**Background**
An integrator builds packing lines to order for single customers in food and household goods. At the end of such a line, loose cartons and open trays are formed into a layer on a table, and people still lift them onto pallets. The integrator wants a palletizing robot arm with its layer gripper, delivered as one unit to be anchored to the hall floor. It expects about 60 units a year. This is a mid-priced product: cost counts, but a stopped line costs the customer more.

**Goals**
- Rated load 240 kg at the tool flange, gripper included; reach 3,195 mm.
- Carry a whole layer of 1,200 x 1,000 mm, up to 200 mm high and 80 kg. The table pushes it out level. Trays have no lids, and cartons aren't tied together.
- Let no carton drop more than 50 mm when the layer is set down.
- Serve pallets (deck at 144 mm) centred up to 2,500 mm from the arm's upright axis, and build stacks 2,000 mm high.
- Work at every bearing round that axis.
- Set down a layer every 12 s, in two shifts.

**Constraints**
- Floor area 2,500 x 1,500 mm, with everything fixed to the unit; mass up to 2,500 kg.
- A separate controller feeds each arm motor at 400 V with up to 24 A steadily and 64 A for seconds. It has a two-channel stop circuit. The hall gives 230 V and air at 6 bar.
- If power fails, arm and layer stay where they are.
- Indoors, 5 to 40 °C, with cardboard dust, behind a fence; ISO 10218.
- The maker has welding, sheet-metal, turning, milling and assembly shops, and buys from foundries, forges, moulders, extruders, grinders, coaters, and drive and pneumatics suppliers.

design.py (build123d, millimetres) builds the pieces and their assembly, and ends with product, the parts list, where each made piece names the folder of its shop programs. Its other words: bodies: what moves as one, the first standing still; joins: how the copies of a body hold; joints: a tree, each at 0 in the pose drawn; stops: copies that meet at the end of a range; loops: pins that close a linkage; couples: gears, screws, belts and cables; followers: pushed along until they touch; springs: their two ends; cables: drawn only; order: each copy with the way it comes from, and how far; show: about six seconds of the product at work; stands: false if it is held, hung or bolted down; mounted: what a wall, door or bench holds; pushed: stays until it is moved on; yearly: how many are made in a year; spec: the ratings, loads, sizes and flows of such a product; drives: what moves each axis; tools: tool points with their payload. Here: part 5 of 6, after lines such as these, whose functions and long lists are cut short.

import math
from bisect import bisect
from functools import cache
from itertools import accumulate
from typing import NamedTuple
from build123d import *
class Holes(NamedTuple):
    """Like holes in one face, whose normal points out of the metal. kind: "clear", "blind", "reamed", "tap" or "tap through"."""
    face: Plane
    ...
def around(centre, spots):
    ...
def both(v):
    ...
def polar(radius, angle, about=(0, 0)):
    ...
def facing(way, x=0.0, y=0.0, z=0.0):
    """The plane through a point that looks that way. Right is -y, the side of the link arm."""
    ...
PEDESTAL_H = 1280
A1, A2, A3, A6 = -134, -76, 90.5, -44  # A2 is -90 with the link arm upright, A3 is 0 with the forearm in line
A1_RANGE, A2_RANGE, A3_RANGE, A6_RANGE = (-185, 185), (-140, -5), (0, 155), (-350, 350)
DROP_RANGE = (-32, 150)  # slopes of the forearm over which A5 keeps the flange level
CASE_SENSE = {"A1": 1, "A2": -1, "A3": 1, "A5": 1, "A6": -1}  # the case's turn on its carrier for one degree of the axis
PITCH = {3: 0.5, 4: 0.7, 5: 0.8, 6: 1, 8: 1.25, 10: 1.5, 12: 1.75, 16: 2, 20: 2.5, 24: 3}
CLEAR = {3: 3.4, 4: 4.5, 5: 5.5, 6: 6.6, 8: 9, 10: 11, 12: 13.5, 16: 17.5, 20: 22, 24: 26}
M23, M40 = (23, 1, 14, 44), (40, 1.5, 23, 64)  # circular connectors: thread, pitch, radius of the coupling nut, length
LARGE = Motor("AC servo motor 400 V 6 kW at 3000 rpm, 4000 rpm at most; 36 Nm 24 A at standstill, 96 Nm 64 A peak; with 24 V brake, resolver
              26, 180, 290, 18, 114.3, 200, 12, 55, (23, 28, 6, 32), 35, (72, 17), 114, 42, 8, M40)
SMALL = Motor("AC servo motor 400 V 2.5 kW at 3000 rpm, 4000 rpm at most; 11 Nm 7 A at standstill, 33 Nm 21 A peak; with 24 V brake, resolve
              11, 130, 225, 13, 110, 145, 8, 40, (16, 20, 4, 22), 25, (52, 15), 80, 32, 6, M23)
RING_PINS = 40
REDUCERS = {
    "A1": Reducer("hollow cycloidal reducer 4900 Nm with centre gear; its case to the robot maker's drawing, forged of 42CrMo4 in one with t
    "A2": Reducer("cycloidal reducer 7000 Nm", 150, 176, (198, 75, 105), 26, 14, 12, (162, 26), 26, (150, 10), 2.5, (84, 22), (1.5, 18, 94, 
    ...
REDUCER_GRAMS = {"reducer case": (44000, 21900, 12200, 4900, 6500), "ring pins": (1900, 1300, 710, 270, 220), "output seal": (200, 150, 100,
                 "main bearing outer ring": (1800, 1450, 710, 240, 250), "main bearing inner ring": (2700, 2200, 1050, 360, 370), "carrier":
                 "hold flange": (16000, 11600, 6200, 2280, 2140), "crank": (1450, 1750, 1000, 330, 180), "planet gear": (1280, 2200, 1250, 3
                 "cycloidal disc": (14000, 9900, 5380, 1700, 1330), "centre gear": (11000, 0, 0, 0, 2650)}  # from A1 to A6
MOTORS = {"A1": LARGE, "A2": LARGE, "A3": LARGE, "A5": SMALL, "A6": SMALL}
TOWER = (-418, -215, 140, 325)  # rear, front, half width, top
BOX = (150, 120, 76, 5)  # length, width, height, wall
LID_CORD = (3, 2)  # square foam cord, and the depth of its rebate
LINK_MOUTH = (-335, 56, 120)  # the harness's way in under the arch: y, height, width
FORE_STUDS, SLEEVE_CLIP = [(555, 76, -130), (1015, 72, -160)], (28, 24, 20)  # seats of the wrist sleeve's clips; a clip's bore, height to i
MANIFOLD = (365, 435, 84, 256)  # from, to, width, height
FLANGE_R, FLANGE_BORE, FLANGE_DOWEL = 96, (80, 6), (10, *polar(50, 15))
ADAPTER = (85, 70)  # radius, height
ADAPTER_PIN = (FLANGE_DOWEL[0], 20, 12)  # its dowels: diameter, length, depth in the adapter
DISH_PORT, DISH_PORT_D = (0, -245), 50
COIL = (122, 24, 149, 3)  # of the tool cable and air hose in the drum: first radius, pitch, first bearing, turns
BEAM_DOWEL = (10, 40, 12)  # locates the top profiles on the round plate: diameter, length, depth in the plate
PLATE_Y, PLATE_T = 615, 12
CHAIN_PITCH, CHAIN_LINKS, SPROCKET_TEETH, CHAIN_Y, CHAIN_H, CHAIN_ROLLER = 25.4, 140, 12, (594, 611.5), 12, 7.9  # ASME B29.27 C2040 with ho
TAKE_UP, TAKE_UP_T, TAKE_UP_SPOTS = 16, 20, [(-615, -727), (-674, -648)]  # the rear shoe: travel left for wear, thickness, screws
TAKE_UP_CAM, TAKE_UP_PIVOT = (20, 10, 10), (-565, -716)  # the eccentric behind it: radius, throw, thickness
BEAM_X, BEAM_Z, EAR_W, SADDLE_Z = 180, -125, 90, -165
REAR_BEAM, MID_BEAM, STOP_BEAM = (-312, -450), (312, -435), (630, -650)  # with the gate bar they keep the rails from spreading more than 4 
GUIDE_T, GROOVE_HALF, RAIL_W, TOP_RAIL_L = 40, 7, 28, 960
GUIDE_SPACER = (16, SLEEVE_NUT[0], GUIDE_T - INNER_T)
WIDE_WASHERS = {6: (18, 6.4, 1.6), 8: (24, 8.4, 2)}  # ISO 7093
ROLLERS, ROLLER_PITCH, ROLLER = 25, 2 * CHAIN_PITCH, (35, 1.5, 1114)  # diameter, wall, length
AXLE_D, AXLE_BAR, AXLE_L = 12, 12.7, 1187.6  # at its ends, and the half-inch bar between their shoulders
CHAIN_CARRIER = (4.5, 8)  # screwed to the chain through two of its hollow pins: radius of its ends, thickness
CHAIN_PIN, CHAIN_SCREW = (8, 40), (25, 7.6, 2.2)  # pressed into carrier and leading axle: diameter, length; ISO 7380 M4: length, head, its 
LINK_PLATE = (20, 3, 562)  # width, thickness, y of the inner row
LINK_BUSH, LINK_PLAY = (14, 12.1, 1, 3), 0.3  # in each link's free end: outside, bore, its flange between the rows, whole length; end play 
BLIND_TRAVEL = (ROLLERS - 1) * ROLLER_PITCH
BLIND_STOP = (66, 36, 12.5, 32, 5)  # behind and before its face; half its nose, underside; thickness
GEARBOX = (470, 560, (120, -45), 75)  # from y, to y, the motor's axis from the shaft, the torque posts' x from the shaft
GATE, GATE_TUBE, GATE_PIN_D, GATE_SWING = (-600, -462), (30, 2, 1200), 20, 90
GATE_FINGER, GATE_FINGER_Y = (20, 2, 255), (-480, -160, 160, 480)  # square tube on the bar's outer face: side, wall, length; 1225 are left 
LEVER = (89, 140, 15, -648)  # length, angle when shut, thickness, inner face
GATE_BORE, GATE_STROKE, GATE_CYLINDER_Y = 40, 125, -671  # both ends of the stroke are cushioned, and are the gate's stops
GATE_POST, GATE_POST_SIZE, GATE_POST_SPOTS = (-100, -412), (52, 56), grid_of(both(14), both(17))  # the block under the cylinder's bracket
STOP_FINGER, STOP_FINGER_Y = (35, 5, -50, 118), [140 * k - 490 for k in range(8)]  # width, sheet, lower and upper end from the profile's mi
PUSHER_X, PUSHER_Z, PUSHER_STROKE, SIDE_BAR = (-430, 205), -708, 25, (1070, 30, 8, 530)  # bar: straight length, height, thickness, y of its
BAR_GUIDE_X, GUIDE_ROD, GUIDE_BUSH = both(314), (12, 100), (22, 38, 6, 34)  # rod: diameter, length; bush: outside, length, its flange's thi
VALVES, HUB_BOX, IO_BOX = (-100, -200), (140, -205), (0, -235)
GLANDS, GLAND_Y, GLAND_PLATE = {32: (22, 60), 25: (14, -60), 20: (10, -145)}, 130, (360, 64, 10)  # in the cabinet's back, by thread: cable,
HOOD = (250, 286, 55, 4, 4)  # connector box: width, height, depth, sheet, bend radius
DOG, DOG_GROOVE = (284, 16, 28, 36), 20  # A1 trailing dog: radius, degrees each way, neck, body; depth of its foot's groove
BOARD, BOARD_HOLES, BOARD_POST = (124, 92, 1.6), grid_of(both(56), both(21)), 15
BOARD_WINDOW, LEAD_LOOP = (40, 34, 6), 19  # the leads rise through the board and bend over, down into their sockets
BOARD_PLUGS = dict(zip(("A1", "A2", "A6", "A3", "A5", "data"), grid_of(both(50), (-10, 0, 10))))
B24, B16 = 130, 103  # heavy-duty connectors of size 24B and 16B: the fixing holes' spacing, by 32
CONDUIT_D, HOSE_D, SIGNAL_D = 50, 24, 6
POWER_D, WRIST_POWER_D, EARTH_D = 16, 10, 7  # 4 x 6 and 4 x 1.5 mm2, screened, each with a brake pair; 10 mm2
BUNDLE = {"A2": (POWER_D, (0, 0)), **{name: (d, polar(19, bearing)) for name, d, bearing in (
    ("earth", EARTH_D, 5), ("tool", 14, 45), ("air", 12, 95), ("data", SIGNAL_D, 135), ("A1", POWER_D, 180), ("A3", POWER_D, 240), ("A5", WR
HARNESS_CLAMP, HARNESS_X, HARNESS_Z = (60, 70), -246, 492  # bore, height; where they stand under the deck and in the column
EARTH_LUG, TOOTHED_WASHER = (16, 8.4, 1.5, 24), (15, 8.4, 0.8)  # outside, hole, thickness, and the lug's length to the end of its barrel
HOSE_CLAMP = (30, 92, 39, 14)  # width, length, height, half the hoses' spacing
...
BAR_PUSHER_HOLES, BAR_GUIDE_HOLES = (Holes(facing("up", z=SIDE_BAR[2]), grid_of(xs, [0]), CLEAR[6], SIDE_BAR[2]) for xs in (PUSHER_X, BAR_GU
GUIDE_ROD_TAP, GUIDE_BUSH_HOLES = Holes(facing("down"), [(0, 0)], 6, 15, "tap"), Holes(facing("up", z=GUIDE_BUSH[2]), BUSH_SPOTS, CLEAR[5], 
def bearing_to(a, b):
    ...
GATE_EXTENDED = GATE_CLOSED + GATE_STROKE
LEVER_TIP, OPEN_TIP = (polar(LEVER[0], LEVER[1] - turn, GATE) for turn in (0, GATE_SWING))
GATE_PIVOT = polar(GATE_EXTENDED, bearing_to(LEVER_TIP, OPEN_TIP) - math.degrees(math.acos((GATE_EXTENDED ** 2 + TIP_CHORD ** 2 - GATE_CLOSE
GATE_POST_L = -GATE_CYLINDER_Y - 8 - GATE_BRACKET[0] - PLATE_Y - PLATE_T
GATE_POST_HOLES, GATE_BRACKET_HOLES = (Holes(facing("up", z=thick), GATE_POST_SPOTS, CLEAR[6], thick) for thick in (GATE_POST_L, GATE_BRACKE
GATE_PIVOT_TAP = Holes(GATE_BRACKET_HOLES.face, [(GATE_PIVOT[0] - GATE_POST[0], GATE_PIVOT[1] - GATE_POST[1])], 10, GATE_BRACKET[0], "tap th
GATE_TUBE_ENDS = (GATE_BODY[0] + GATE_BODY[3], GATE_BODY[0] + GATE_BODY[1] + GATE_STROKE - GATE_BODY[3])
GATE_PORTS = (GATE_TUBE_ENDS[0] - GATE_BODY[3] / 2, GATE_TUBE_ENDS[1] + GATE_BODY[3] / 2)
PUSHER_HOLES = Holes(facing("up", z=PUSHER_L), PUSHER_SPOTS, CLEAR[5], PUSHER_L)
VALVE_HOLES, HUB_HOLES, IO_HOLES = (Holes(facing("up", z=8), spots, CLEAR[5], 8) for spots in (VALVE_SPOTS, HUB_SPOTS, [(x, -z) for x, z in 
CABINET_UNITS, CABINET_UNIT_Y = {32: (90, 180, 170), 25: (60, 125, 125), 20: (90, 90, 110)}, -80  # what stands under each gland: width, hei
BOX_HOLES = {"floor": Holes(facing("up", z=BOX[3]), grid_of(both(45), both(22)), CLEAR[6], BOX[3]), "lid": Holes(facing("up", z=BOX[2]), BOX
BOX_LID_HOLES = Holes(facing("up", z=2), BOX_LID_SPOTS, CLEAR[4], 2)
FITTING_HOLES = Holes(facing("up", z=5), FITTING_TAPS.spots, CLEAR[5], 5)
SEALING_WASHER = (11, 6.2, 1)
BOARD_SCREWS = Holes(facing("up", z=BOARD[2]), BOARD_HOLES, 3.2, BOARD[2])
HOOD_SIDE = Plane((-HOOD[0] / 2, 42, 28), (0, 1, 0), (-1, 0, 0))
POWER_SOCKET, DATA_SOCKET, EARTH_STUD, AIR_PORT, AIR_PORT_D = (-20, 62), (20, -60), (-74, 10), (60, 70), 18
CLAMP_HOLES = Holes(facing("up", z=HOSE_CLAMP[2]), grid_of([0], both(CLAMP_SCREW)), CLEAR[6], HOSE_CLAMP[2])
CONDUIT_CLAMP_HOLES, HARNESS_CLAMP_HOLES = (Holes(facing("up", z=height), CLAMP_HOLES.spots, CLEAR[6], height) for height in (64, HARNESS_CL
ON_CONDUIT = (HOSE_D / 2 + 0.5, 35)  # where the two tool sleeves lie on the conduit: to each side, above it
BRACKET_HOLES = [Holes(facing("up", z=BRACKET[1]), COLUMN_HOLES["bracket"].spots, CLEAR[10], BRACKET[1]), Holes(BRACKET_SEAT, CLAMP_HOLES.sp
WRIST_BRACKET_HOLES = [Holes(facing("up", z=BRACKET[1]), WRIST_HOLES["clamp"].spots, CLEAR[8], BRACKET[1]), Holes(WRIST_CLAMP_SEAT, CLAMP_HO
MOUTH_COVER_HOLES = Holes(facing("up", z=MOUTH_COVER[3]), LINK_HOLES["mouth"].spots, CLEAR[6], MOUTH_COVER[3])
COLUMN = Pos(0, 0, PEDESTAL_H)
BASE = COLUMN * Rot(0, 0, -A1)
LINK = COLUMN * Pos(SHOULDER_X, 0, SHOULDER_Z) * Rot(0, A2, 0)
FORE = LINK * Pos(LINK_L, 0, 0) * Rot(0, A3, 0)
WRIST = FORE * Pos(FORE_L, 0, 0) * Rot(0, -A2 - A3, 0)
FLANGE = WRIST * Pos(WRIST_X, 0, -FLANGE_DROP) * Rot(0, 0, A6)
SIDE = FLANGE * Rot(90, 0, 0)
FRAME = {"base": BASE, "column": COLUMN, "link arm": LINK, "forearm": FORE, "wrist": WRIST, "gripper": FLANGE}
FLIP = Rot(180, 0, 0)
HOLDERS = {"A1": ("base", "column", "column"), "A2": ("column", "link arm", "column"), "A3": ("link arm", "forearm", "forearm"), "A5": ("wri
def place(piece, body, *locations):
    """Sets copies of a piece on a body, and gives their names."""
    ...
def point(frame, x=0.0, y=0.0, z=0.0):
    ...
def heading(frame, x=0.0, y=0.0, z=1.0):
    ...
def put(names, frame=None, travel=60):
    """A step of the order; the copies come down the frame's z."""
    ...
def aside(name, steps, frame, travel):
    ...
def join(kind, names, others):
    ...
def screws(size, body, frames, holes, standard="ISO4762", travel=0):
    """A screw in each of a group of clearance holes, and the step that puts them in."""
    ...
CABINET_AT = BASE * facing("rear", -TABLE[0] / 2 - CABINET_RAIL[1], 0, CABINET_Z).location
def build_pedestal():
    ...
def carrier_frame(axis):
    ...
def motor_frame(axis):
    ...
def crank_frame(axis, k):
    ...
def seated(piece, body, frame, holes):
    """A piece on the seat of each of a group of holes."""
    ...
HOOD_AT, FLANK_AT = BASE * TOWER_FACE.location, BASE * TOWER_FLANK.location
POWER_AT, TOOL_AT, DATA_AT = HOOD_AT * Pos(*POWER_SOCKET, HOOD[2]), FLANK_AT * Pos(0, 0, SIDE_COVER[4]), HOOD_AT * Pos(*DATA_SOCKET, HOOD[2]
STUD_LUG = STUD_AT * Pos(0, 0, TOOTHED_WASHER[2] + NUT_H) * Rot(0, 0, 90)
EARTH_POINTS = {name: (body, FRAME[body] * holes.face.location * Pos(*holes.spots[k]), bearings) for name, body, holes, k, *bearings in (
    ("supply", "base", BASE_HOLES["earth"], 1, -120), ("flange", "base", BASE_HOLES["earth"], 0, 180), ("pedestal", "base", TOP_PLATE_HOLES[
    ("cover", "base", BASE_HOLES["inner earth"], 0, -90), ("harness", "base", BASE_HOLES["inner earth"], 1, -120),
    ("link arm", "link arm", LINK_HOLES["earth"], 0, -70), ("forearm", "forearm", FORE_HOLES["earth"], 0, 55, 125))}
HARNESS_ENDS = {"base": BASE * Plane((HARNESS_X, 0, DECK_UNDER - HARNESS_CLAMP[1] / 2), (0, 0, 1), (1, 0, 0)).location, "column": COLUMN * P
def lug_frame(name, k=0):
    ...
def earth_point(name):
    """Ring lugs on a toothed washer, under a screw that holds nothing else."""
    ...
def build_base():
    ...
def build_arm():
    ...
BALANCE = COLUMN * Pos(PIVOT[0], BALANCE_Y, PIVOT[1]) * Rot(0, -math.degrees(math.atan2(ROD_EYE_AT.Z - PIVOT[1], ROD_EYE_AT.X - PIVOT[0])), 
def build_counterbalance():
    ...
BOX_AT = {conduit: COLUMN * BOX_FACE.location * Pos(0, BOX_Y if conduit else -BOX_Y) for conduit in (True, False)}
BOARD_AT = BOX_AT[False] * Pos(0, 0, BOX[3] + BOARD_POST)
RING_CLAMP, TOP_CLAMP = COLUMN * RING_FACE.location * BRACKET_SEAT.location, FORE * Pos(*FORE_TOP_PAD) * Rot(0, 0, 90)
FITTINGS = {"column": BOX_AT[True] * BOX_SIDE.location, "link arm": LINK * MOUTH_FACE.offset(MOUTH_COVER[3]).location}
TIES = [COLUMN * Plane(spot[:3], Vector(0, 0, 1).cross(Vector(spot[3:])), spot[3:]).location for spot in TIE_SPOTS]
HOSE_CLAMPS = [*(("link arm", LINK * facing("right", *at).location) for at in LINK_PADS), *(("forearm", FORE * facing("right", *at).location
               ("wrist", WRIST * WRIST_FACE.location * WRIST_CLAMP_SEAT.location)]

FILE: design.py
def build_electrics():
    steps, ring, wrist = [], COLUMN * RING_FACE.location, WRIST * WRIST_FACE.location
    for conduit, name in ((True, "Junction box"), (False, "Converter box")):
        at = BOX_AT[conduit]
        steps += [put(box := place(name, "column", at), at, 20), put(join("press", place("Cable entry", "column", at), box), at, BOX[2] + 4),
                  put(place("Sealing washer", "column", *(at * Pos(x, y, BOX[3]) for x, y in BOX_HOLES["floor"].spots)), at, BOX[2]),
                  screws("M6x16", "column", at * Pos(0, 0, SEALING_WASHER[2]), BOX_HOLES["floor"], travel=BOX[2] + 16)]
        if not conduit:
            steps += [put(place("Board post", "column", *(at * Pos(x, y, BOX[3]) for x, y in BOARD_HOLES)), at, 80),
                      put(place("Converter board", "column", BOARD_AT), at, BOX[2]), screws("M3x6", "column", BOARD_AT, BOARD_SCREWS, travel=BOX[2])]
        steps += [put(place("Lid seal", "column", at * Pos(0, 0, BOX[2] - LID_CORD[1])), at, 10),
                  put(place("Box lid", "column", at * Pos(0, 0, BOX[2])), at, 20), screws("M4x10", "column", at * Pos(0, 0, BOX[2]), BOX_LID_HOLES)]
    mouth = LINK * MOUTH_FACE.location
    steps += [put(place("Mouth cover", "link arm", mouth), mouth), screws("M6x16", "link arm", mouth, MOUTH_COVER_HOLES), *earth_point("link arm"), *earth_point("forearm"),
              *(seated("Sleeve clip", "forearm", FORE, FORE_HOLES[f"clip {k}"]) for k in range(len(FORE_STUDS)))]
    for body, at in FITTINGS.items():
        steps += [put(place("Conduit fitting", body, at), at), screws("M5x10", body, at, FITTING_HOLES)]
    steps += [put(place("Conduit bracket", "column", ring), ring), screws("M10x20", "column", ring, BRACKET_HOLES[0]),
              put(place("Wrist bracket", "wrist", wrist), wrist), screws("M8x20", "wrist", wrist, WRIST_BRACKET_HOLES[0])]
    for body, at, size in (("column", RING_CLAMP, "M6x70"), ("forearm", TOP_CLAMP, "M6x75")):
        steps += [put(place("Conduit clamp", body, at), at), screws(size, body, at, CONDUIT_CLAMP_HOLES)]
    for body, at in HOSE_CLAMPS:
        steps += [put(place("Hose clamp", body, at), at), screws("M6x45" if body == "wrist" else "M6x50", body, at, CLAMP_HOLES)]
    return steps + [{"put": place("Cable tie", "column", *TIES), "in_place": "tied"}]


def outward(near, spot, y=PLATE_Y + PLATE_T, turn=0.0):
    """A frame on the near or far side of the gripper, whose z points outward."""
    return SIDE * Pos(*spot) * Rot(0, 0, turn) * Rot(0 if near else 180, 0, 0) * Pos(0, 0, y)


PUSHERS = {near: [outward(near, (x, PUSHER_Z), turn=180 * (not near)) for x in PUSHER_X] for near in (True, False)}


def from_inside(size, near, spots, depth):
    """Screws that go into a side plate through what stands so far from it."""
    return screws(size, "gripper", [outward(near, spot, PLATE_Y - depth) * FLIP for spot in spots], Holes(Plane.XY, [(0, 0)], 0, depth))


def on_plate(near, thick, gap=0):
    """The frame of a flat piece inside a side plate."""
    return SIDE * Pos(0, 0, PLATE_Y - gap - thick if near else gap - PLATE_Y)


def guide_screws(near, spots):
    return screws("M6x25", "gripper", [outward(near, spot) for spot in spots], Holes(Plane.XY, [(0, 0)], CLEAR[6], PLATE_T), "ISO10642")


def sleeve_nuts(piece, near, spots, length):
    return place(piece, "gripper", *(outward(near, spot, PLATE_Y - length) * FLIP for spot in spots))


def build_guide(name, near, side=1, drop=0):
    """The steps of a guide and its sleeve nuts, and that of the screws which draw them onto the side plate."""
    thick, inward = GUIDES[name].thick, outward(near, (0, 0)) * FLIP
    spots = [(side * x, z - drop) for x, z in guide_holes(name).spots if (side * x, z) not in BLIND_STOP_SPOTS]
    guide = place(name, "gripper", on_plate(near, thick, GUIDE_T - thick) * Pos(0, -drop, thick / 2) * Rot(0, 90 - 90 * side, 0))
    nuts = join("press", sleeve_nuts("Sleeve nut", near, spots, GUIDE_T), guide)
    steps = [put(guide, inward), put(nuts, inward)]
    if thick < GUIDE_T:
        spacers = place("Guide spacer", "gripper", *(on_plate(near, GUIDE_SPACER[2]) * Pos(*spot) for spot in spots))
        steps.append(put([join("press", [spacer], [nut])[0] for spacer, nut in zip(spacers, nuts)], inward * FLIP))
    return steps, guide_screws(near, spots)


def late_guide(name, near, *path):
    """A guide that goes into the closed frame; path: the way out again."""
    (first, *rest), fixing = build_guide(name, near)
    group = f"{'near' if near else 'far'} {name.lower()}"
    return [{"group": group, "steps": [put(first["put"]), *rest]}, {"put": [f"@{group}"], "path": [point(Pos(Vector(heading(FLANGE, *move)) * Vector(move).length)) for move in path]}, fixing]


def build_side(near):
    """A side plate with the guides that the blind can pass, its stop, the chain take-up and the centring bar."""
    out, bar = outward(near, (0, 0)), "near bar" if near else "far bar"
    steps = [put(place("Near side plate" if near else "Far side plate", "gripper", SIDE * Pos(0, 0, PLATE_Y if near else -PLATE_Y - PLATE_T)))]
    for name, side, drop in [*((name, 1, 0) for name in GUIDES if name not in ("Inner guide", *AT_BOTH_ENDS)), *((name, -1, 0) for name in AT_BOTH_ENDS), ("Top rail", 1, 2 * RAIL_MID)]:
        guide, fixing = build_guide(name, near, side, drop)
        steps += [*guide, fixing]
    cam = on_plate(near, TAKE_UP_CAM[2]) * Pos(*TAKE_UP_PIVOT) * Rot(0, 0, -math.degrees(math.acos(TAKE_UP / TAKE_UP_CAM[1] - 1)))
    steps += [put(place("Take-up shoe", "gripper", on_plate(near, TAKE_UP_T)), out * FLIP),
              put(place("Wide washer M6", "gripper", *(on_plate(near, WIDE_WASHERS[6][2], TAKE_UP_T) * Pos(*spot) for spot in TAKE_UP_SPOTS)), out * FLIP),
              from_inside("M6x30", near, TAKE_UP_SPOTS, TAKE_UP_T + WIDE_WASHERS[6][2]), put(place("Take-up cam", "gripper", cam), out * FLIP), from_inside("M8x20", near, [TAKE_UP_PIVOT], TAKE_UP_CAM[2])]
    steps += [put(place("Blind stop", "gripper", on_plate(near, BLIND_STOP[-1], GUIDE_T)), out * FLIP),
              put(sleeve_nuts("Long sleeve nut", near, BLIND_STOP_SPOTS, GUIDE_T + BLIND_STOP[-1]), out * FLIP), guide_screws(near, BLIND_STOP_SPOTS)]
    board, bushes = outward(near, (0, PUSHER_Z), SIDE_BAR[3]) * FLIP, [outward(near, (x, PUSHER_Z), PLATE_Y) * FLIP for x in BAR_GUIDE_X]
    steps += [put(place("Centring cylinder", "gripper", at) + place("Centring rod", bar, at), out, 70) for at in PUSHERS[near]]
    steps += [screws("M5x60", "gripper", PUSHERS[near], PUSHER_HOLES), put(place("Guide bush", "gripper", *bushes), board), screws("M5x16", "gripper", bushes, GUIDE_BUSH_HOLES, travel=50)]
    steps += [put(place(piece, bar, *(board * Pos(x, 0) * FLIP for x in xs)), board, 70) for piece, xs in (("Guide rod", BAR_GUIDE_X), ("Format spacer", PUSHER_X))]
    return steps + [put(place("Centring bar", bar, board), board), screws("M6x60", bar, board, BAR_PUSHER_HOLES, "ISO10642"), screws("M6x20", bar, board, BAR_GUIDE_HOLES, "ISO10642")]


AXLES = axle_spots()
GATE_CYLINDER = outward(True, GATE_PIVOT, -GATE_CYLINDER_Y, bearing_to(GATE_PIVOT, LEVER_TIP))
GEARBOX_AT = SIDE * Pos(*SHAFTS[0], -GEARBOX[1])


def build_blind():
    """What sits on the axles' ends goes on in layers, from the rollers outward."""
    axles, rollers, (_, thick, inner) = [], [], LINK_PLATE
    layers = {(layer, near): [] for layer in ("bearing", "link 0", "bush 0", "bush 1", "link 1", "pin", "carrier") for near in (False, True)}
    for k, spot in enumerate(AXLES):
        body, row = f"blind {k + 1}", (k + 1) % 2
        axles += place("Axle" if k else "Lead axle", body, SIDE * Pos(*spot))
        rollers += place("Roller", f"roller {k + 1}", SIDE * Pos(*spot))
        for near in (True, False):
            layers["bearing", near] += join("press", place("Roller bearing", f"roller {k + 1}", outward(near, spot, ROLLER[2] / 2)), rollers[-1:])
            at = outward(near, spot, inner + thick / 2 + row * (thick + LINK_BUSH[2] + LINK_PLAY), bearing_to(spot, AXLES[k - 1]))
            ends = place("Blind link", body, at) if k else place("Axle ring", body, at * Pos(0, 0, -thick / 2))
            layers[f"link {row}", near] += join("press", ends, axles[-1:])
            if k:
                layers[f"bush {row}", near] += join("press", place("Link bush", body, at * Pos(ROLLER_PITCH, 0) * Rot(180 * row, 0, 0)), ends)
    for near in (False, True):
        end = outward(near, AXLES[0], LEAD_AXLE_L / 2)
        layers["link 0", near] += join("press", place("Axle ring", f"blind {ROLLERS}", outward(near, AXLES[-1], inner)), axles[-1:])
        layers["pin", near] += join("press", place("Chain pin", "blind 1", end * Pos(0, 0, CHAIN_CARRIER[1] - CHAIN_PIN[1])), axles[:1])
        layers["carrier", near] += join("press", place("Chain carrier", "blind 1", end), layers["pin", near])
    return [put(axles), put(rollers, SIDE, 1200), *(put(names, outward(near, (0, 0))) for (_, near), names in layers.items())]


def build_shaft(k):
    """A chain shaft with its sprockets and bearings, which goes into the far side's cap."""
    body, wrap = ("drive shaft", "idler shaft")[k], TRACK[3] + (1 - 2 * k) * (TRACK[3] - (TRACK[1] + TRACK[2]) / 2)
    turn = 180 + bearing_to(SHAFTS[k], CHAIN_ROLLERS[int(wrap / CHAIN_PITCH)])
    at = SIDE * Pos(*SHAFTS[k]) * Rot(0, 0, turn)
    shaft, keys = place("Chain shaft", body, at), [at * key.location for key in KEY_SEATS]
    steps = [put(shaft)]
    if not k:
        unit = place("Blind gearbox", "gripper", GEARBOX_AT) + place("Blind motor", "gripper", GEARBOX_AT) + place("Gearbox sleeve", body, GEARBOX_AT * Rot(0, 0, turn))
        steps += [put(place("Key", body, keys[1]), keys[1]), put(unit, SIDE * FLIP, 190)]
    steps.append(put(place("Key", body, keys[0], keys[2]), keys[0]))
    for near in (False, True):
        wheel = outward(near, SHAFTS[k], sum(CHAIN_Y) / 2, turn)
        steps += [put(place("Sprocket", body, wheel), wheel, 80), screws("M6x8", body, wheel, SPROCKET_GRUB._replace(sink=(0, 1.5)), "ISO4026")]
        steps += [put(place("Sprocket spacer", body, wheel * Pos(0, 0, 3.5)), wheel),
                  put(join("press", place("Shaft bearing inner ring", body, outward(near, SHAFTS[k])), shaft) + place("Shaft bearing outer ring", "gripper", outward(near, SHAFTS[k])), wheel)]
    return aside(body, steps, SIDE, 80)

def bearing_caps(near):
    caps = [outward(near, at) for at in SHAFTS]
    return [put(place("Bearing cap", "gripper", *caps), caps[0]), screws("M6x20", "gripper", caps, CAP_HOLES)]


def gate_bearing(near):
    at = outward(near, GATE)
    return [put(place("Gate bearing", "gripper", at) + place("Gate bearing ring", "gate", at), at), screws("M8x20", "gripper", at, GATE_BEARING_HOLES), screws("M5x6", "gate", at, GATE_GRUB, "ISO4026")]


def run_in_blind():
    """The blind goes into the hanging frame from the front; the outer guides close the groove over it, and two screws with thread locker go through each side plate and chain into its carrier."""
    steps = aside("blind", build_blind(), FLANGE * facing("front").location, 900)
    for near in (False, True):
        heads = [outward(near, spot, CHAIN_Y[1]) for spot in CARRIER_PINS]
        steps += [*late_guide("Corner guide", near, (200, 0, 0)), *late_guide("Upper guide", near, (120, 0, 120)), put(place("Chain screw", "blind 1", *heads), heads[0])]
    return steps


def build_gripper():
    dish = FLANGE * Pos(0, 0, DISH_Z)
    fingers = [FLANGE * Plane((STOP_BEAM[0] + 20, y, STOP_BEAM[1]), (0, 0, 1), (1, 0, 0)).location for y in STOP_FINGER_Y]
    stop = [put(place("Cross profile", "gripper", SIDE * Pos(*STOP_BEAM))),
            put(place("Slot nut M6", "gripper", *(at * Pos(x, y) for at in fingers for x, y in STOP_FINGER_HOLES.spots)), SIDE, 1200),
            put(place("Stop finger", "gripper", *fingers), fingers[0]), screws("M6x16", "gripper", fingers, STOP_FINGER_HOLES)]
    gate = [put(bar := place("Gate bar", "gate", SIDE * Pos(*GATE))), *(put(join("weld", place("Gate pin", "gate", at), bar), at) for at in (outward(near, GATE, GATE_TUBE[2] / 2, LEVER[1]) for near in (True, False))),
            put(join("weld", place("Gate finger", "gate", *(FLANGE * Pos(GATE[0] - (GATE_TUBE[0] + GATE_FINGER[0]) / 2, y, GATE[1] + (GATE_TUBE[0] - GATE_FINGER[2]) / 2) for y in GATE_FINGER_Y)), bar),
                FLANGE * facing("rear").location)]
    tops = [SIDE * Pos(x, BEAM_Z) * Rot(0, 180 * (x < 0), 0) for x in both(BEAM_X)]
    frame = [*build_side(False), *bearing_caps(False),
             put(place("Top profile", "gripper", *tops) + place("Cross profile", "gripper", *(SIDE * Pos(*at) for at in (MID_BEAM, REAR_BEAM))), SIDE), *aside("back stop", stop, SIDE, 60),
             screws("M8x30", "gripper", [outward(False, spot) for spot in BEAM_SPOTS], Holes(Plane.XY, [(0, 0)], CLEAR[8], PLATE_T)),
             put(place("Gearbox post", "gripper", *(GEARBOX_AT * Pos(x, y, -POST_L) for x, y in POST_SPOTS)), SIDE), *build_shaft(0), *build_shaft(1),
             screws("M8x80", "gripper", [outward(False, spot) for spot in around(SHAFTS[0], POST_SPOTS)], Holes(Plane.XY, [(0, 0)], CLEAR[8], PLATE_T)),
             *aside("gate", gate, SIDE, 80), *gate_bearing(False), *aside("near side", build_side(True), SIDE, 90),
             screws("M8x30", "gripper", outward(True, (0, 0)), Holes(Plane.XY, BEAM_SPOTS, CLEAR[8], PLATE_T)), *bearing_caps(True), *gate_bearing(True),
             *late_guide("Inner guide", False, (0, -45, 0), (160, 0, 120)), *late_guide("Inner guide", True, (0, 45, 0), (160, 0, 120)),
             {"put": place("Chain", "gripper", *(SIDE * Pos(0, 0, z) for z in both(sum(CHAIN_Y) / 2))), "in_place": "wound"}]
    lever, post = outward(True, GATE, -LEVER[3], LEVER[1]), outward(True, GATE_POST)
    cross, bracket = lever * LEVER_HOLES[2].face.location, post * Pos(0, 0, GATE_POST_L)
    frame += [put(place("Gate lever", "gate", lever), lever), put(join("press", place("Cross pin", "gate", cross * FLIP), ["Gate lever-1"]), cross, 45),
              put(place("Cylinder post", "gripper", post), post), put(place("Cylinder bracket", "gripper", bracket), post), screws("M6x50", "gripper", bracket, GATE_BRACKET_HOLES),
              put(place("Gate cylinder", "gate cylinder", GATE_CYLINDER) + place("Gate rod", "gate rod", GATE_CYLINDER * Pos(GATE_EXTENDED, 0)), post),
              seated("Shoulder screw", "gripper", bracket, GATE_PIVOT_TAP) | {"travel": 40}, put(place("Shoulder screw", "gate", lever * Pos(LEVER[0], 0, LEVER[2])), post)]
    for name, at, holes in (("Valve block", outward(True, VALVES), VALVE_HOLES), ("Sensor hub", outward(True, HUB_BOX), HUB_HOLES), ("Gripper box", outward(False, IO_BOX), IO_HOLES)):
        frame += [put(place(name, "gripper", at), at), screws("M5x16", "gripper", at, holes)]
    top = [put(plate := place("Adapter plate", "gripper", dish)), put(place("Drum grommet", "gripper", dish * Pos(*DISH_PORT)), dish, 20),
           put(join("press", place("Beam dowel", "gripper", *(dish * Pos(x, 0, BEAM_DOWEL[2] - BEAM_DOWEL[1]) for x in both(BEAM_X))), plate), dish * FLIP),
           put(place("Hose drum", "gripper", dish), dish), *(screws("M5x12", "gripper", dish, holes) for holes in DRUM_HOLES)]
    pins = [FLANGE * Pos(*spot, ADAPTER_PIN[2] - ADAPTER[1]) * FLIP * Rot(0, 0, 90) for spot in ADAPTER_DOWELS]
    adapter = [put(block := place("Adapter", "gripper", FLANGE)), put(join("press", place("Flange dowel", "gripper", FLANGE * Pos(*FLANGE_DOWEL[1:], -ADAPTER_PIN[2])), block), FLANGE),
               put(join("press", place("Flange dowel", "gripper", pins[0]) + place("Adapter sword pin", "gripper", pins[1]), block), FLANGE * FLIP)]
    under = Holes(facing("down", z=BEAM_Z - 40), HANGER_SPOTS, CLEAR[8], 80)
    return [*aside("adapter", adapter, FLANGE * FLIP, 30), *aside("drum", top, FLANGE * FLIP, 150), screws("M12x100", "gripper", dish, DISH_HOLES["flange"]),
            *aside("gripper", frame, FLANGE * FLIP, 60), seated("Wide washer M8", "gripper", FLANGE, under), screws("M8x95", "gripper", FLANGE * Pos(0, 0, -WIDE_WASHERS[8][2]), under), *run_in_blind()]


ORDER = [*build_pedestal(), *build_base(), *build_arm(), *build_electrics(), *build_counterbalance(), *build_gripper()]


# ================================================================ joints and what couples them
def hinge(name, on, moves, frame, **more):
    return {"name": name, "type": "hinge", "on": on, "moves": moves, "at": point(frame), "axis": heading(frame), **more}


def slide(name, on, moves, frame, low, high, **more):
    return {**hinge(name, on, moves, frame, range=[low, high], **more), "type": "slide"}


def span(ends, drawn):
    return [end - drawn for end in ends]


LEFTWARD, FORWARD = facing("left").location, facing("front").location


def gear_ratio(axis):
    """Turns of the sun, seen from the motor, for one turn of the case on the carrier."""
    _, sun, planet, _ = REDUCERS[axis].gears
    return -RING_PINS * planet / sun - (HOLDERS[axis][2] == HOLDERS[axis][1])


def motor_copy(axis, part):
    return f"{'Large' if MOTORS[axis] is LARGE else 'Small'} motor {part}-{[a for a in MOTORS if MOTORS[a] is MOTORS[axis]].index(axis) + 1}"


def gear_train(axis):
    """Joints and couples of one drive: rotor, centre gear, three cranks and two discs."""
    gear, (inner, _, host), sense, carrier = REDUCERS[axis], HOLDERS[axis], CASE_SENSE[axis], carrier_frame(axis)
    joints, couples = [{**hinge(f"{axis} rotor", host, f"{axis} rotor", motor_frame(axis) * Pos(0, 0, 12)), "axis": heading(carrier)}], []
    output = "carrier" if axis in ("A5", "A6") else "ring pins"
    for k in (1, 2, 3):
        joints.append(hinge(f"{axis} crank {k}", inner, f"{axis} crank {k}", crank_frame(axis, k - 1) * Pos(0, 0, stack(gear)[1])))
        couples.append({"follows": f"{axis} crank {k}", "drive": f"{axis} disc 1", "ratio": -1, "between": [f"{axis} crank-{k}", f"{axis} cycloidal disc-1"], "unit": True})
    for k in (1, 2):
        joints.append(hinge(f"{axis} disc {k}", f"{axis} crank 1", f"{axis} disc {k}", crank_frame(axis, 0) * Pos(gear.throw * (3 - 2 * k), 0, stack(gear)[1] + (k - 0.5) * gear.disc_t)))
        couples.insert(0, {"follows": f"{axis} disc {k}", "drive": axis, "ratio": -sense * RING_PINS, "between": [f"{axis} cycloidal disc-{k}", f"{axis} {output}-1"], "unit": True})
    if gear.spur:
        joints.append(hinge(f"{axis} centre gear", host, f"{axis} centre gear", carrier * Pos(0, 0, stack(gear)[3])))
        couples += [{"follows": f"{axis} centre gear", "drive": axis, "ratio": sense * gear_ratio(axis), "between": [f"{axis} centre gear-1", f"{axis} planet gear-1"], "unit": True},
                    {"follows": f"{axis} rotor", "drive": f"{axis} centre gear", "ratio": -gear.spur[2] / gear.spur[1], "between": [f"{axis} pinion-1", f"{axis} centre gear-1"]}]
    elif host == inner:
        couples.append({"follows": f"{axis} rotor", "drive": f"{axis} crank 1", "ratio": -gear.gears[2] / gear.gears[1], "between": [f"{axis} pinion-1", f"{axis} planet gear-1"]})
    else:
        couples.append({"follows": f"{axis} rotor", "drive": axis, "ratio": sense * gear_ratio(axis), "between": [f"{axis} pinion-1", f"{axis} planet gear-1"], "planet": True})
    return joints, couples


def blind_bends(lead=0.0):
    """The angle of each link to the one before it."""
    spots = axle_spots(lead)
    bearings = [0, *((bearing_to(a, b) + 45) % 360 - 45 for a, b in zip(spots, spots[1:]))]
    return [b - a for a, b in zip(bearings, bearings[1:])]


def guides_under(k):
    """The outer guides that an axle runs over as the blind shuts."""
    return [f"{name}-{3 if name in AT_BOTH_ENDS else 1}" for name in ("Top rail", "Upper guide", "Corner guide", "Bottom rail") if GUIDES[name].start < k * ROLLER_PITCH + AXLE_D]


def bend_range(k):
    """From straight to what the corner or the sprocket bends a link; the groove's play is left out."""
    return 0, 54 if k * ROLLER_PITCH > TRACK[1] else 36


JOINTS = [
    hinge("A1", "base", "column", carrier_frame("A1") * Pos(0, 0, 60), range=span(A1_RANGE, A1)),
    hinge("A2", "column", "link arm", LINK * Pos(0, -190) * LEFTWARD, range=span(A2_RANGE, A2)),
    hinge("A3", "link arm", "forearm", FORE * Pos(0, -90) * LEFTWARD, range=span(A3_RANGE, A3)),
    hinge("A5", "forearm", "wrist", WRIST * Pos(0, -55) * LEFTWARD, range=[A2 + A3 - end for end in DROP_RANGE[::-1]]),
    hinge("A6", "wrist", "gripper", FLANGE * Pos(0, 0, 60), range=span(A6_RANGE, A6)),
    hinge("stop dog", "base", "stop dog", BASE * Pos(0, 0, TOWER[3] + 5), range=list(both(DOG[1]))),  # lies free in its arc; the cam on the A1 ring takes it along past 170 degrees
    hinge("balance pivot", "column", "balance cylinder", BALANCE * LEFTWARD),
    slide("balance stroke", "balance cylinder", "balance rod", BALANCE * Pos(MANIFOLD[1], 0) * FORWARD, -15, 235),
    *(joint for axis in REDUCERS for joint in gear_train(axis)[0]),
    slide("blind", "gripper", "blind 1", SIDE * Pos(*AXLES[0]) * Rot(0, -90, 0), 0, BLIND_TRAVEL),
    *(hinge(f"blind link {k}", f"blind {k}", f"blind {k + 1}", SIDE * Pos(*AXLES[k - 1]), range=span(bend_range(k), bend)) for k, bend in enumerate(blind_bends(), 1)),
    *(hinge(name, "gripper", name, SIDE * Pos(*at)) for name, at in zip(("drive shaft", "idler shaft"), SHAFTS)),
    hinge("gate", "gripper", "gate", SIDE * Pos(*GATE) * FLIP, range=[0, GATE_SWING]),
    hinge("gate cylinder", "gripper", "gate cylinder", GATE_CYLINDER),
    slide("gate stroke", "gate cylinder", "gate rod", GATE_CYLINDER * Pos(GATE_TUBE_ENDS[1], 0) * FORWARD, -GATE_STROKE, 0),
    *(slide(name, "gripper", name, outward(near, (PUSHER_X[0], PUSHER_Z)) * FLIP, 0, PUSHER_STROKE) for name, near in (("near bar", True), ("far bar", False))),
    *(hinge(f"roller {k}", f"blind {k}", f"roller {k}", SIDE * Pos(*spot, ROLLER[2] / 2 - 6)) for k, spot in enumerate(AXLES, 1)),  # idlers: the layer turns them
]


# ================================================================ cables and hoses
def via(body, *spots, frame=None):
    """Stations of a cable on one body: x, y, z, and its heading there if that is fixed."""
    frame = frame or FRAME[body]
    return [(body, Vector(point(frame, *s[:3])), Vector(heading(frame, *s[3:])) if s[3:] else None) for s in spots]


def steered(way):
    """Gives each free station the heading of the circle through it and its neighbours."""
    out = []
    for k, (body, here, toward) in enumerate(way):
        back, on = here - way[max(k - 1, 0)][1], way[min(k + 1, len(way) - 1)][1] - here
        out.append((body, here, toward if toward is not None else (back * max(on.length, 1) ** 2 + on * max(back.length, 1) ** 2).normalized()))
    return out


def backward(way):
    return [(body, here, None if toward is None else -toward) for body, here, toward in way[::-1]]


def strand(way, offset, twist=0):
    """The way of one lead in a bundle, from its offset at the bundle's start; twist: of the bundle from end to end."""
    out, way = [], steered(way)
    steps = [(b[1] - a[1]).length for a, b in zip([way[0], *way], way)]
    for (_, _, before), (body, here, toward), step in zip([way[0], *way], way, steps):
        offset -= (before + toward) * (offset.dot(toward) / (1 + before.dot(toward)))
        offset = offset.rotate(Axis((0, 0, 0), toward), twist * step / sum(steps))
        out.append((body, here + offset, toward))
    return out


def across(frame, x, y):
    return Vector(point(frame, x, y)) - frame.position


def cable(d, finish, *ways):
    return {"d": d, "finish": finish, "through": [[body, [round(v, 2) for v in here], [round(v, 4) for v in toward]] for body, here, toward in steered([s for way in ways for s in way])]}


# Between its two clamps the harness hangs free, in a hook under the deck and up the cable tube: 1.05 m, straight with A1 at zero, and twisted 176 degrees a metre at the ends of its range.
HARNESS_GRIPS = {body: via(body, *((0, 0, z, 0, 0, 1) for z in both(HOSE_CLAMP[0] / 2)), frame=at) for body, at in HARNESS_ENDS.items()}
TUBE_SLEEVE = via("base", (0, 0, 160, 0, 0, 1)) + via("column", (0, 0, 320, 0, 0, 1)) + HARNESS_GRIPS["column"][:1]
HARNESS = HARNESS_GRIPS["base"][1:] + via("base", (-90, -75, 96, 1, -0.8, -0.3), (80, -165, 75, 1, 0, 0), (165, -82, 75, 0, 1, 0), (85, 0, 75, -1, 0, 0)) + TUBE_SLEEVE


def through_a1(name):
    """A lead's way through the deck's clamp, the cable tube and the column's clamp."""
    first, last = (across(at, *BUNDLE[name][1]) for at in HARNESS_ENDS.values())
    return strand(HARNESS_GRIPS["base"], first)[:1] + strand(HARNESS, first, A1) + strand(HARNESS_GRIPS["column"], last)[1:]


def into_box(conduit, x, y, z):
    return via("column", (x, y, -42, 0, 0, 1), (x, y, z, 0, 0, 1), frame=BOX_AT[conduit])


def into_plug(axis, power):
    return via(HOLDERS[axis][2], (0, 0, plug_size(MOTORS[axis], power)[3], 0, 0, -1), frame=motor_frame(axis) * socket_face(MOTORS[axis], power).location)


def board_plug(name):
    """Up through the board's window, over, and down into a socket that faces the lid."""
    x, y = BOARD_PLUGS[name]
    side = math.copysign(1, x)
    rise = x - 2 * side * LEAD_LOOP
    return into_box(False, rise, y, BOX[3]) + via("column", (rise, y, 18, 0, 0, 1), (x - side * LEAD_LOOP, y, 18 + LEAD_LOOP, side, 0, 0), (x, y, 18, 0, 0, -1), (x, y, BOARD[2], 0, 0, -1), frame=BOARD_AT)


def from_socket(axis):
    """A motor's lead from the power socket, under the deck and up through A1."""
    x, y = BUNDLE[axis][1]
    return via("base", (-460, 11 - y, 203 + x, 1, 0, 0)) + through_a1(axis)


def from_lug(body, at):
    return via(body, (EARTH_LUG[3], 0, EARTH_D / 2 + 0.5, 1, 0, 0), frame=at)


def from_earth(name, k=0):
    return from_lug(EARTH_POINTS[name][0], lug_frame(name, k))


def from_cabinet(size):
    """From the top of a unit on the mounting plate, out through its gland."""
    (_, x), (_, height, depth) = GLANDS[size], CABINET_UNITS[size]
    return via("base", (x, CABINET_UNIT_Y + height / 2, 20 + depth / 2, 0, 1, 0), (x, GLAND_Y, GLAND_PLATE[2], 0, 0, -1), (x, GLAND_Y, -30, 0, 0, -1), frame=CABINET_AT)


def from_hood(at, size):
    return via("base", (0, -size / 2 - 21, 70, 0, -1, 0), frame=at)


def over_floor(d, y):
    return via("base", *((x, y, d / 2 - PEDESTAL_H, 1, 0, 0) for x in (-400, 0)))


def in_clamp(k, side):
    body, at = HOSE_CLAMPS[k]
    return via(body, *((x, side * HOSE_CLAMP[3], HOSE_CLAMP[2] / 2, 1, 0, 0) for x in both(HOSE_CLAMP[0] / 2)), frame=at)


def in_tie(k, x=0.0, y=0.0):
    return via("column", (x, y, 0, 0, 0, 1), frame=TIES[k])


AIR_UNIT_AT = HOOD_AT * HOOD_SIDE.location
# the conduit keeps outside the counterbalance's lug until it is past the lug's sweep, and only then swings in to the link arm
CONDUIT = (via("column", (0, 0, 4, 0, 0, 1), (0, 0, 38, 0, 0, 1), frame=FITTINGS["column"]) + via("column", (-344, -326, 438)) + in_tie(0) + via("column", *((x, 0, 32, 1, 0, 0) for x in both(15)), frame=RING_CLAMP)
           + in_tie(1) + via("column", (150, -452, 444), (262, -430, 476)) + via("link arm", (0, 0, 38, 0, 0, -1), (0, 0, -10, 0, 0, -1), frame=FITTINGS["link arm"])
           + via("link arm", (170, LINK_MOUTH[0], 0, 1, 0, 0), (600, -262, 0), (1040, -208, 0, 1, 0, 0), (1216, -266, 0))
           + via("forearm", (24, -378, 10), (135, -335, 146), (228, -170, 186)) + via("forearm", *((x, 0, 32, 1, 0, 0) for x in both(24)), frame=TOP_CLAMP))
IN_CONDUIT = {"A3": (11, 4), "A5": (-7, 12), "A6": (-14, 1), "earth": (-2, -3), "A3 resolver": (11, -11), "A5 resolver": (-1, -15), "A6 resolver": (-11, -11)}
IN_WRIST_SLEEVE = {"A5": (5.5, 0, 4), "A6": (-5.5, 0, 4), "A5 resolver": (5.5, 0, -6), "A6 resolver": (-5.5, 0, -6)}
# each lead's way in the column, before the junction box, and on the forearm, after the conduit
BEFORE_CONDUIT = {"A3": [(-36, -54, 570), (-128, -109, 564), (-252, -88, 562)], "A5": [(2, -72, 578), (-96, -108, 578), (-256, -106, 582)],
                  "A6": [(4, -62, 586), (-98, -102, 592), (-262, -100, 596)], "earth": [(30, -66, 562), (-94, -114, 568), (-252, -116, 566)],
                  "A3 resolver": [(-306, 4, 540)], "A5 resolver": [(-318, 6, 550)], "A6 resolver": [(-328, 4, 560)]}
AFTER_CONDUIT = {"A3": [(238, 100, 140), (188, 116, 24), (128, 158, -26)], "A5": [(304, 90, 194)], "A6": [(302, 74, 192)], "earth": [(264, 54, 170), (312, 18, 150), (314, -84, 140), (298, -124, 70)],
                 "A3 resolver": [(232, 92, 134), (170, 138, 62), (116, 176, 24)], "A5 resolver": [(310, 82, 178)], "A6 resolver": [(304, 62, 180)]}
IN_CLIPS = [[(x + end, face - SLEEVE_CLIP[1], z, 1, 0, 0) for end in both(SLEEVE_CLIP[2] / 2)] for x, z, face in FORE_STUDS]
WRIST_SLEEVE = (via("forearm", (385, -60, 165, 0.3, -1, -0.15), (445, -132, 112), *IN_CLIPS[0], (790, -168, 40), *IN_CLIPS[1], (1140, -190, 44), (1270, -192, 12))
                + via("wrist", (146, -152, -16), (172, -30, -30, 0, 1, 0)))


def through_conduit(name):
    return via("column", *BEFORE_CONDUIT[name]) + strand(into_box(True, 0, 0, -16) + CONDUIT, across(BOX_AT[True], *IN_CONDUIT[name])) + via("forearm", *AFTER_CONDUIT[name])


def arm_lead(axis, power):
    """A motor's lead from the base, or a resolver's from the board, through the junction box and the conduit, to A3, A5 or A6."""
    name, side = (axis, 1) if power else (f"{axis} resolver", -1)
    way = (from_socket(axis) if power else backward(board_plug(axis))) + through_conduit(name)
    if axis != "A3":
        way += strand(WRIST_SLEEVE, Vector(IN_WRIST_SLEEVE[name])) + via("wrist", (140, 100, -12 - 14 * side) if axis == "A5" else (176, 76 - 20 * side, -14 + 4 * side))
    return way + into_plug(axis, power)


def tool_sleeve(side):
    """One of the two sleeves in which the tool cable and the air hose run from the column into the drum."""
    beside, rise = side * ON_CONDUIT[0], ON_CONDUIT[1]
    way = via("column", (-318 + beside, -150, 548, -0.3, -1, -0.2), (-344 + beside, -308, 504)) + in_tie(0, beside, rise) + via("column", (0, (HOSE_CLAMP[1] + HOSE_D) / 2 + 1, 32 - beside, 1, 0, 0), frame=RING_CLAMP)
    way += in_tie(1, beside, rise) + via("column", (160, -453 + beside, 482), (282 - 4 * side, -446 + beside, 552))
    way += via("link arm", (20, -424, 14 * side)) + in_clamp(0, side) + via("link arm", (430, -398, 14 * side), (690, -374, 13 * side - 4), (920, -348, 13 * side + 8)) + in_clamp(1, side) + via("link arm", (1250, -400, 14 * side - 24))
    way += via("forearm", (110, -425, 4 + 13 * side), (230, -368, 36 + 13 * side), (350, -256, 34 + 13 * side)) + in_clamp(2, side) + via("forearm", (790, -176, 14 * side - 20)) + in_clamp(3, side)
    way += via("forearm", (1130, -200, 34 * side - 40), (1270, -208, 18 * side - 46)) + via("wrist", (160, -180, 15 * side - 132)) + in_clamp(4, side) + via("wrist", (366, -142, 14 * side - 168))
    return way + via("gripper", *((*polar(168 - 16 * k, COIL[2] - 135 + 45 * k), 14 * side + 28 - 28 * k) for k in range(3)))


def drum_coil(side):
    """Cable and hose, bare and tied one above the other, make 3.7 turns of 3.9 m from the wrist to the port, like a clock spring. They can close to 5.1 turns on the adapter
    and open to 2.4 at the drum's wall; the range of A6 takes 4.8 and 2.9."""
    radius, pitch, bearing, turns = COIL
    x, y = DISH_PORT
    return via("gripper", *((*polar(radius + pitch * k / 8, bearing + 45 * k), 6.5 * side - 56) for k in range(8 * turns + 1)),
               (*polar(222, bearing + 45), 6.5 * side - 44), (*polar(243, bearing + 90), 6.5 * side - 18), (x - 48, y + 2, 7 * side - 18, 1, 0, 0), (x + 7 * side, y, DISH_Z + 12, 0, 0, -1), (x + 7 * side, y, DISH_Z - 4, 0, 0, -1))


def valve_port(x, z):
    return via("gripper", (x, z, 56, 0, 0, 1), frame=outward(True, VALVES))


def centring_hose(near, k):
    web, y = (-312, 312)[k], -641 if near else 641
    way = valve_port(11, -11 if near else -39) + (via("gripper", (VALVES[0] + 70 * (2 * k - 1), -706, -240)) if near else via("gripper", (-130, -744, -142), (-50, -660, -150 + 7 * k, 0, 1, 0), (120 * (2 * k - 1), 616, -140, 0, 1, 0), (150 * (2 * k - 1), 650, -190)))
    way += via("gripper", (web * 0.8, y, -270), (web, y, -360, 0, 0, -1), (web, y, -590, 0, 0, -1), (PUSHER_X[k] + 30, y * 1.03, -636))
    return way + via("gripper", (0, 30, 40, 0, -1, 0), frame=PUSHERS[near][k])


def centring_lead(near):
    """From the sensor hub or the gripper box to the reed switch of a bar's front cylinder."""
    side = -1 if near else 1
    way = via("gripper", (45, 0, 42, 0, 0, 1), (70, -40, 64), frame=outward(True, HUB_BOX)) if near else via("gripper", (112, 660, -280, 1, 0, 0))
    way += via("gripper", (262, 652 * side, -300), (298, 634 * side, -400, 0, 0, -1), (298, 634 * side, -590, 0, 0, -1), (286, 651 * side, -690))
    return way + via("gripper", (-23.5 * side, 0, 26, side, 0, 0), frame=PUSHERS[near][1])


MOTOR_LEAD, SIGNAL_LEAD, EARTH_LEAD, SLEEVE, AIR_HOSE, GREY_CABLE = "#d9701e plastic", "#3d8f4a plastic", "#b9c23a plastic", "black rubber", "#d9d2bd plastic", "#8b8d8e plastic"
GRIPPER_SLEEVE = via("gripper", (12, -140, -138, 0.1, 1, 0), (60, 200, -116), (124, 406, -78), (168, 590, -66), (140, 720, -96), (10, 764, -150), (-148, 760, -172), (-200, 710, -250), (-112, 668, -310, 1, 0, 0))
CABLES = [
    cable(POWER_D, MOTOR_LEAD, from_socket("A1"), into_plug("A1", True)),
    cable(POWER_D, MOTOR_LEAD, from_socket("A2"), via("column", (24, -4, 592), (160, -24, 690)), into_plug("A2", True)),
    cable(SIGNAL_D, SIGNAL_LEAD, via("base", (0, 0, -8, 0, 0, -1), frame=DATA_AT), through_a1("data"), via("column", (-20, 60, 544), (-110, 112, 512), (-264, 104, 532), (-324, 72, 552)), board_plug("data")),
    *(cable(SIGNAL_D, SIGNAL_LEAD, backward(board_plug(axis)), via("column", *spots), into_plug(axis, False)) for axis, spots in (
        ("A1", [(-316, 84, 580), (-240, 100, 596), (-90, 100, 592), (-16, 54, 582), (-26, -4, 580)]),
        ("A2", [(-326, 80, 608), (-240, 112, 612), (-60, 112, 612), (130, 46, 640), (215, 44, 654)]))),
    *(cable(BUNDLE[axis][0], MOTOR_LEAD, arm_lead(axis, True)) for axis in ("A3", "A5", "A6")), *(cable(SIGNAL_D, SIGNAL_LEAD, arm_lead(axis, False)) for axis in ("A3", "A5", "A6")),
    cable(HARNESS_CLAMP[0], SLEEVE, TUBE_SLEEVE), cable(CONDUIT_D, SLEEVE, CONDUIT), cable(SLEEVE_CLIP[0], SLEEVE, WRIST_SLEEVE), *(cable(HOSE_D, SLEEVE, way) for way in (tool_sleeve(1), tool_sleeve(-1), GRIPPER_SLEEVE)),
    cable(EARTH_D, EARTH_LEAD, from_earth("supply"), via("base", (-424, -262, 30), (-530, -268, 12), (-580, -220, -100), (-590, -40, -1050)), over_floor(EARTH_D, -20)),
    cable(EARTH_D, EARTH_LEAD, from_earth("flange"), backward(from_earth("pedestal"))),
    cable(EARTH_D, EARTH_LEAD, from_earth("cover"), via("base", (-350, 70, 140), (-404, 74, 92)), backward(from_lug("base", STUD_LUG))),
    cable(EARTH_D, EARTH_LEAD, from_earth("harness"), via("base", (-340, -22, 188)), through_a1("earth"), through_conduit("earth"), backward(from_earth("forearm"))),
    cable(EARTH_D, EARTH_LEAD, from_earth("forearm", 1), via("forearm", (208, -146, 104), (186, -226, 152), (118, -306, 128), (22, -344, 12)), via("link arm", (1270, -266, -12), (1240, -214, -20)), backward(from_earth("link arm"))),
    cable(BUNDLE["tool"][0], GREY_CABLE, via("base", (0, 0, -10, 0, 0, -1), frame=TOOL_AT), via("base", (-346, -54, 172)), through_a1("tool"),
          via("column", (10, 70, 566), (-34, 142, 548), (-218, 122, 550), (-272, 60, 548), (-276, -70, 530)),
          steered(tool_sleeve(1)), drum_coil(1), steered(GRIPPER_SLEEVE)),
    cable(BUNDLE["air"][0], AIR_HOSE, via("base", (0, -42, 32, 0, -1, 0), frame=AIR_UNIT_AT), via("base", (-566, 122, 226), (-596, 24, 250), (-556, -50, 246)),
          via("base", *((*AIR_PORT, HOOD[2] + z, 0, 0, -1) for z in (8, -12)), frame=HOOD_AT), via("base", (-396, -54, 192), (-346, -34, 138)), through_a1("air"),
          via("column", (-6, 62, 564), (-90, 126, 564), (-214, 142, 584), (-270, 50, 622), (-318, -70, 604)),
          steered(tool_sleeve(-1)), drum_coil(-1), via("gripper", (-26, -284, -144), (-84, -592, -116), (-89, -652, -179, 0, 0, -1))),
    cable(10, SLEEVE, via("gripper", (-60, 670, -170, 0, 0, 1), (-60, 620, -128), (-120, 480, -230), (-260, 350, -330)), via("gripper", (GEARBOX[2][0] + 68, GEARBOX[2][1], GEARBOX_L + 140, -1, 0, 0), frame=GEARBOX_AT)),
    cable(8, SLEEVE, via("gripper", (60, 670, -170, 0, 0, 1), (60, 634, -134, 0, -1, 0), (80, 0, -156), (84, -660, -142, 0, -1, 0), (90, -699, -174)), via("gripper", (-45, 0, 42, 0, 0, -1), frame=outward(True, HUB_BOX))),
    cable(6, SLEEVE, via("gripper", (15, 0, 42, 0, 0, 1), (-10, -50, 70), (-100, -84, 44), frame=outward(True, HUB_BOX)), via("gripper", (21, -25, 26, -1, 0, 0), frame=outward(True, VALVES))),

    cable(5, SLEEVE, via("gripper", (-15, 0, 42, 0, 0, 1), (-40, -44, 62), (-170, -76, 20), (-250, -130, 16), frame=outward(True, HUB_BOX)), via("gate cylinder", (40, -66, -14), (80, -23.5, -10, 0, 1, 0), frame=GATE_CYLINDER)),
    *(cable(6, "white plastic", valve_port(-11, z), via("gripper", spot), via("gate cylinder", (x - run, 6, 38), (x - 30, 66, 24), (x, 40, 0, 0, -1, 0), frame=GATE_CYLINDER))
      for z, x, run, spot in zip((-39, -11), GATE_PORTS, (56, 130), ((-132, -712, -290), (-176, -722, -270)))),
    *(cable(6, "white plastic", centring_hose(near, k)) for near in (True, False) for k in (0, 1)), *(cable(4, SLEEVE, centring_lead(near)) for near in (True, False)),
    cable(30, GREY_CABLE, from_hood(POWER_AT, B24), via("base", (-566, 24, -40), (-600, 30, -1050)), over_floor(30, 30)),
    cable(12, SLEEVE, via("base", (-540, -20, 105, -1, 0, 0), (-610, -20, 20), (-630, -10, -1050)), over_floor(12, 0)),
    cable(GLANDS[32][0], SLEEVE, from_hood(TOOL_AT, B16), via("base", (-434, -214, 36), (-558, -202, 10), (-680, -120, -190)), backward(from_cabinet(32))),
    cable(GLANDS[25][0], GREY_CABLE, from_cabinet(25), via("base", (-730, 70, -450), (-670, 90, -1050)), over_floor(GLANDS[25][0], 90)),
    cable(GLANDS[20][0], SLEEVE, from_cabinet(20), via("base", (-740, 140, -450), (-670, 120, -1050)), over_floor(GLANDS[20][0], 110)),
    cable(12, AIR_HOSE, via("base", (0, 102, 32, 0, 1, 0), frame=AIR_UNIT_AT), via("base", (-292, 216, 196), (-350, 320, 120), (-470, 330, 62), (-620, 270, 120), (-700, 150, 60), (-680, 90, -200), (-620, 70, -1050)), over_floor(12, 60)),
]


# ================================================================ the parts list
ORANGE, BLACK, STEEL, ALUMINIUM = "#e8601c paint", "#1b1b1d paint", "steel", "aluminium"


def made(material, finish, *names):
    return {name: {"folder": name.lower().replace(" ", "_").replace("-", "_"), "material": material, "finish": finish} for name in names}


def thread(male, d, face, spot, depth, pitch=None):
    return {"male": male, "d": d, "pitch": pitch or PITCH[d], "from": point(face.location, *spot), "to": point(face.location, *spot, -depth)}


def taps(*groups):
    return [thread(False, g.d, g.face, spot, g.depth, g.pitch) for g in groups for spot in g.spots]


def stud(d, length, pitch=None):
    return [thread(True, d, Plane.XY, (0, 0), length, pitch)]


def coupling(male, face, depth, size=M23):
    return thread(male, size[0], face, (0, 0), depth, size[1])


def bought(what, finish, grams, material=None, threads=None):
    return {"bought": what, "finish": finish, "grams": grams, **({"material": material} if material else {}), **({"threads": threads} if threads else {})}


def reducer_pieces(axis):
    gear, paint = REDUCERS[axis], {"reducer case": ORANGE, "carrier": "blackened steel", "output seal": "black rubber"}
    threads = {"carrier": taps(carrier_taps(axis)), "reducer case": taps(case_drain(axis), *[cartridge_tap(axis)] * (axis == "A6")) if gear.spur else None}
    return {f"{axis} {part}": bought(gear.name, paint.get(part, STEEL), grams, "rubber FKM" if "seal" in part else None, threads.get(part))
            for part, masses in REDUCER_GRAMS.items() if (grams := dict(zip(REDUCERS, masses))[axis])}


def motor_pieces(size, motor):
    parts = {"housing": (BLACK, 16), "stator": (STEEL, 31), "winding": ("copper", 14), "end shield": (BLACK, 6), "brake": ("zinc steel", 7), "resolver": ("brass", 1), "cover": (BLACK, 2),
             "shaft seal": ("black rubber", 0.1), "bearing outer ring": (STEEL, 0.6), "bearing inner ring": (STEEL, 0.5), "rotor": (STEEL, 20), "brake disc": ("blackened steel", 0.7)}
    threads = {"end shield": [coupling(True, socket_face(motor, power), 13, plug_size(motor, power)) for power in (True, False)], "rotor": taps(shaft_tap(motor))}
    return {f"{size} motor {part}": bought(motor.name, finish, round(10 * motor.kg * percent), "rubber FKM" if "seal" in part else None, threads.get(part)) for part, (finish, percent) in parts.items()}


GEARMOTOR = "servo gearmotor 48 V 400 W with brake and encoder, hollow-shaft gearbox 20:1"
GATE_ACTUATOR, PUSHER = f"air cylinder ISO 15552 {GATE_BORE} x {GATE_STROKE}, cushioned, with eyes and two reed switches", "compact air cylinder 20 x 25, single-acting with return spring and reed switch"
ENCLOSURE = "steel wall cabinet 230 V with filter vents, main switch, 10 A breaker, earth bar, 24 V 10 A supply, 48 V fieldbus blind drive, safety relay and two contactors"
POWER_CONNECTOR = "heavy-duty connector size 24B, 690 V 70 A, keyed and latched; seven modules with ten 70 A, six 40 A and eight 10 A contacts"
TOOL_CONNECTOR = "heavy-duty connector size 16B, 500 V 40 A, keyed and latched; power and fieldbus modules"
GATE_UNIT, HARNESS_GRIP = "two-bolt flange bearing unit, bore 20, with set screw", "harness clamp, bore 60, with a slit strain-relief insert for nine leads"
AIR_UNIT, GAUGE, EYE_JOINT = "filter regulator G1/4 with gauge and shut-off valve", "pressure gauge 63 mm, 400 bar", "sealed spherical roller bearing BS2-2208-2RS 40 x 80 x 28 with grease groove"
PIECES = {
    **made("ductile iron", BLACK, "Base"), **made("ductile iron", ORANGE, "Column", "Link arm"), **made("aluminium A356", ORANGE, "Forearm", "Wrist housing"),
    **made("case-hardening steel 16MnCr5", STEEL, *(f"{axis} pinion" for axis in REDUCERS)),
    **made("alloy steel 42CrMo4", "blackened steel", "Tool flange", "Pivot pin", "Lug pin", "Rod eye"), **made("alloy steel 42CrMo4", "chrome", "Piston rod"),
    **made("structural steel S355", BLACK, "Cylinder eye", "Cylinder bottom", "Cylinder tube", "Manifold", "Stop lid"), **made("ductile iron", "blackened steel", "Gland", "Piston"),
    **made("mild steel S235", "blackened steel", "A1 cable tube", "A6 cable tube", "Pivot cover", "Pivot spacer", "Stop dog", "Keeper", "Blind link", "Blind stop", "Take-up cam"),
    **made("structural steel S355", "blackened steel", "Chain carrier"), **made("steel C45", "zinc steel", "Lead axle"), **made("aluminium 5052-H32", ALUMINIUM, "Stop finger"),
    **made("mild steel S235", BLACK, "Lug cover", "Mouth cover", "Side cover", "Connector box", "Box end", "Harness bracket", "Conduit bracket", "Wrist bracket"),
    **made("mild steel S235", BLACK, "Foot plate", "Leg", "Leg cap", "Side beam", "Cross beam", "Gusset", "Foot rib", "Cabinet rail", "Top plate"),
    **made("mild steel S235", "zinc steel", "Gate bar", "Gate pin", "Gate finger", "Gate lever", "Cylinder bracket"),
    **made("aluminium 6061-T6", BLACK, "Junction box", "Converter box", "Box lid"), **made("FR4", "green plastic", "Converter board"), **made("stainless steel 304", "stainless steel", "Hose drum"),
    **made("aluminium 6061-T6", ALUMINIUM, "Near side plate", "Far side plate", "Adapter", "Adapter plate", "Bearing cap", "Roller", "Centring bar", "Cylinder post", "Gearbox post"),
    **made("aluminium 6061-T6", ALUMINIUM, "Box spacer", "Guide spacer", "Sprocket spacer", "Format spacer"),
    **made("aluminium 6063-T6", ALUMINIUM, "Top profile", "Cross profile"), **made("aluminium 7075-T6", ALUMINIUM, "Axle", "Chain shaft"),
    **made("HDPE", "black plastic", "Corner guide", "Corner shoe", "Take-up shoe"), **made("HDPE", "#d4d6d8 plastic", "Upper guide", "Inner guide", "Bottom rail", "Hold-down rail", "Top rail"),
    **{name: piece for axis in REDUCERS for name, piece in reducer_pieces(axis).items()}, **motor_pieces("Large", LARGE), **motor_pieces("Small", SMALL),
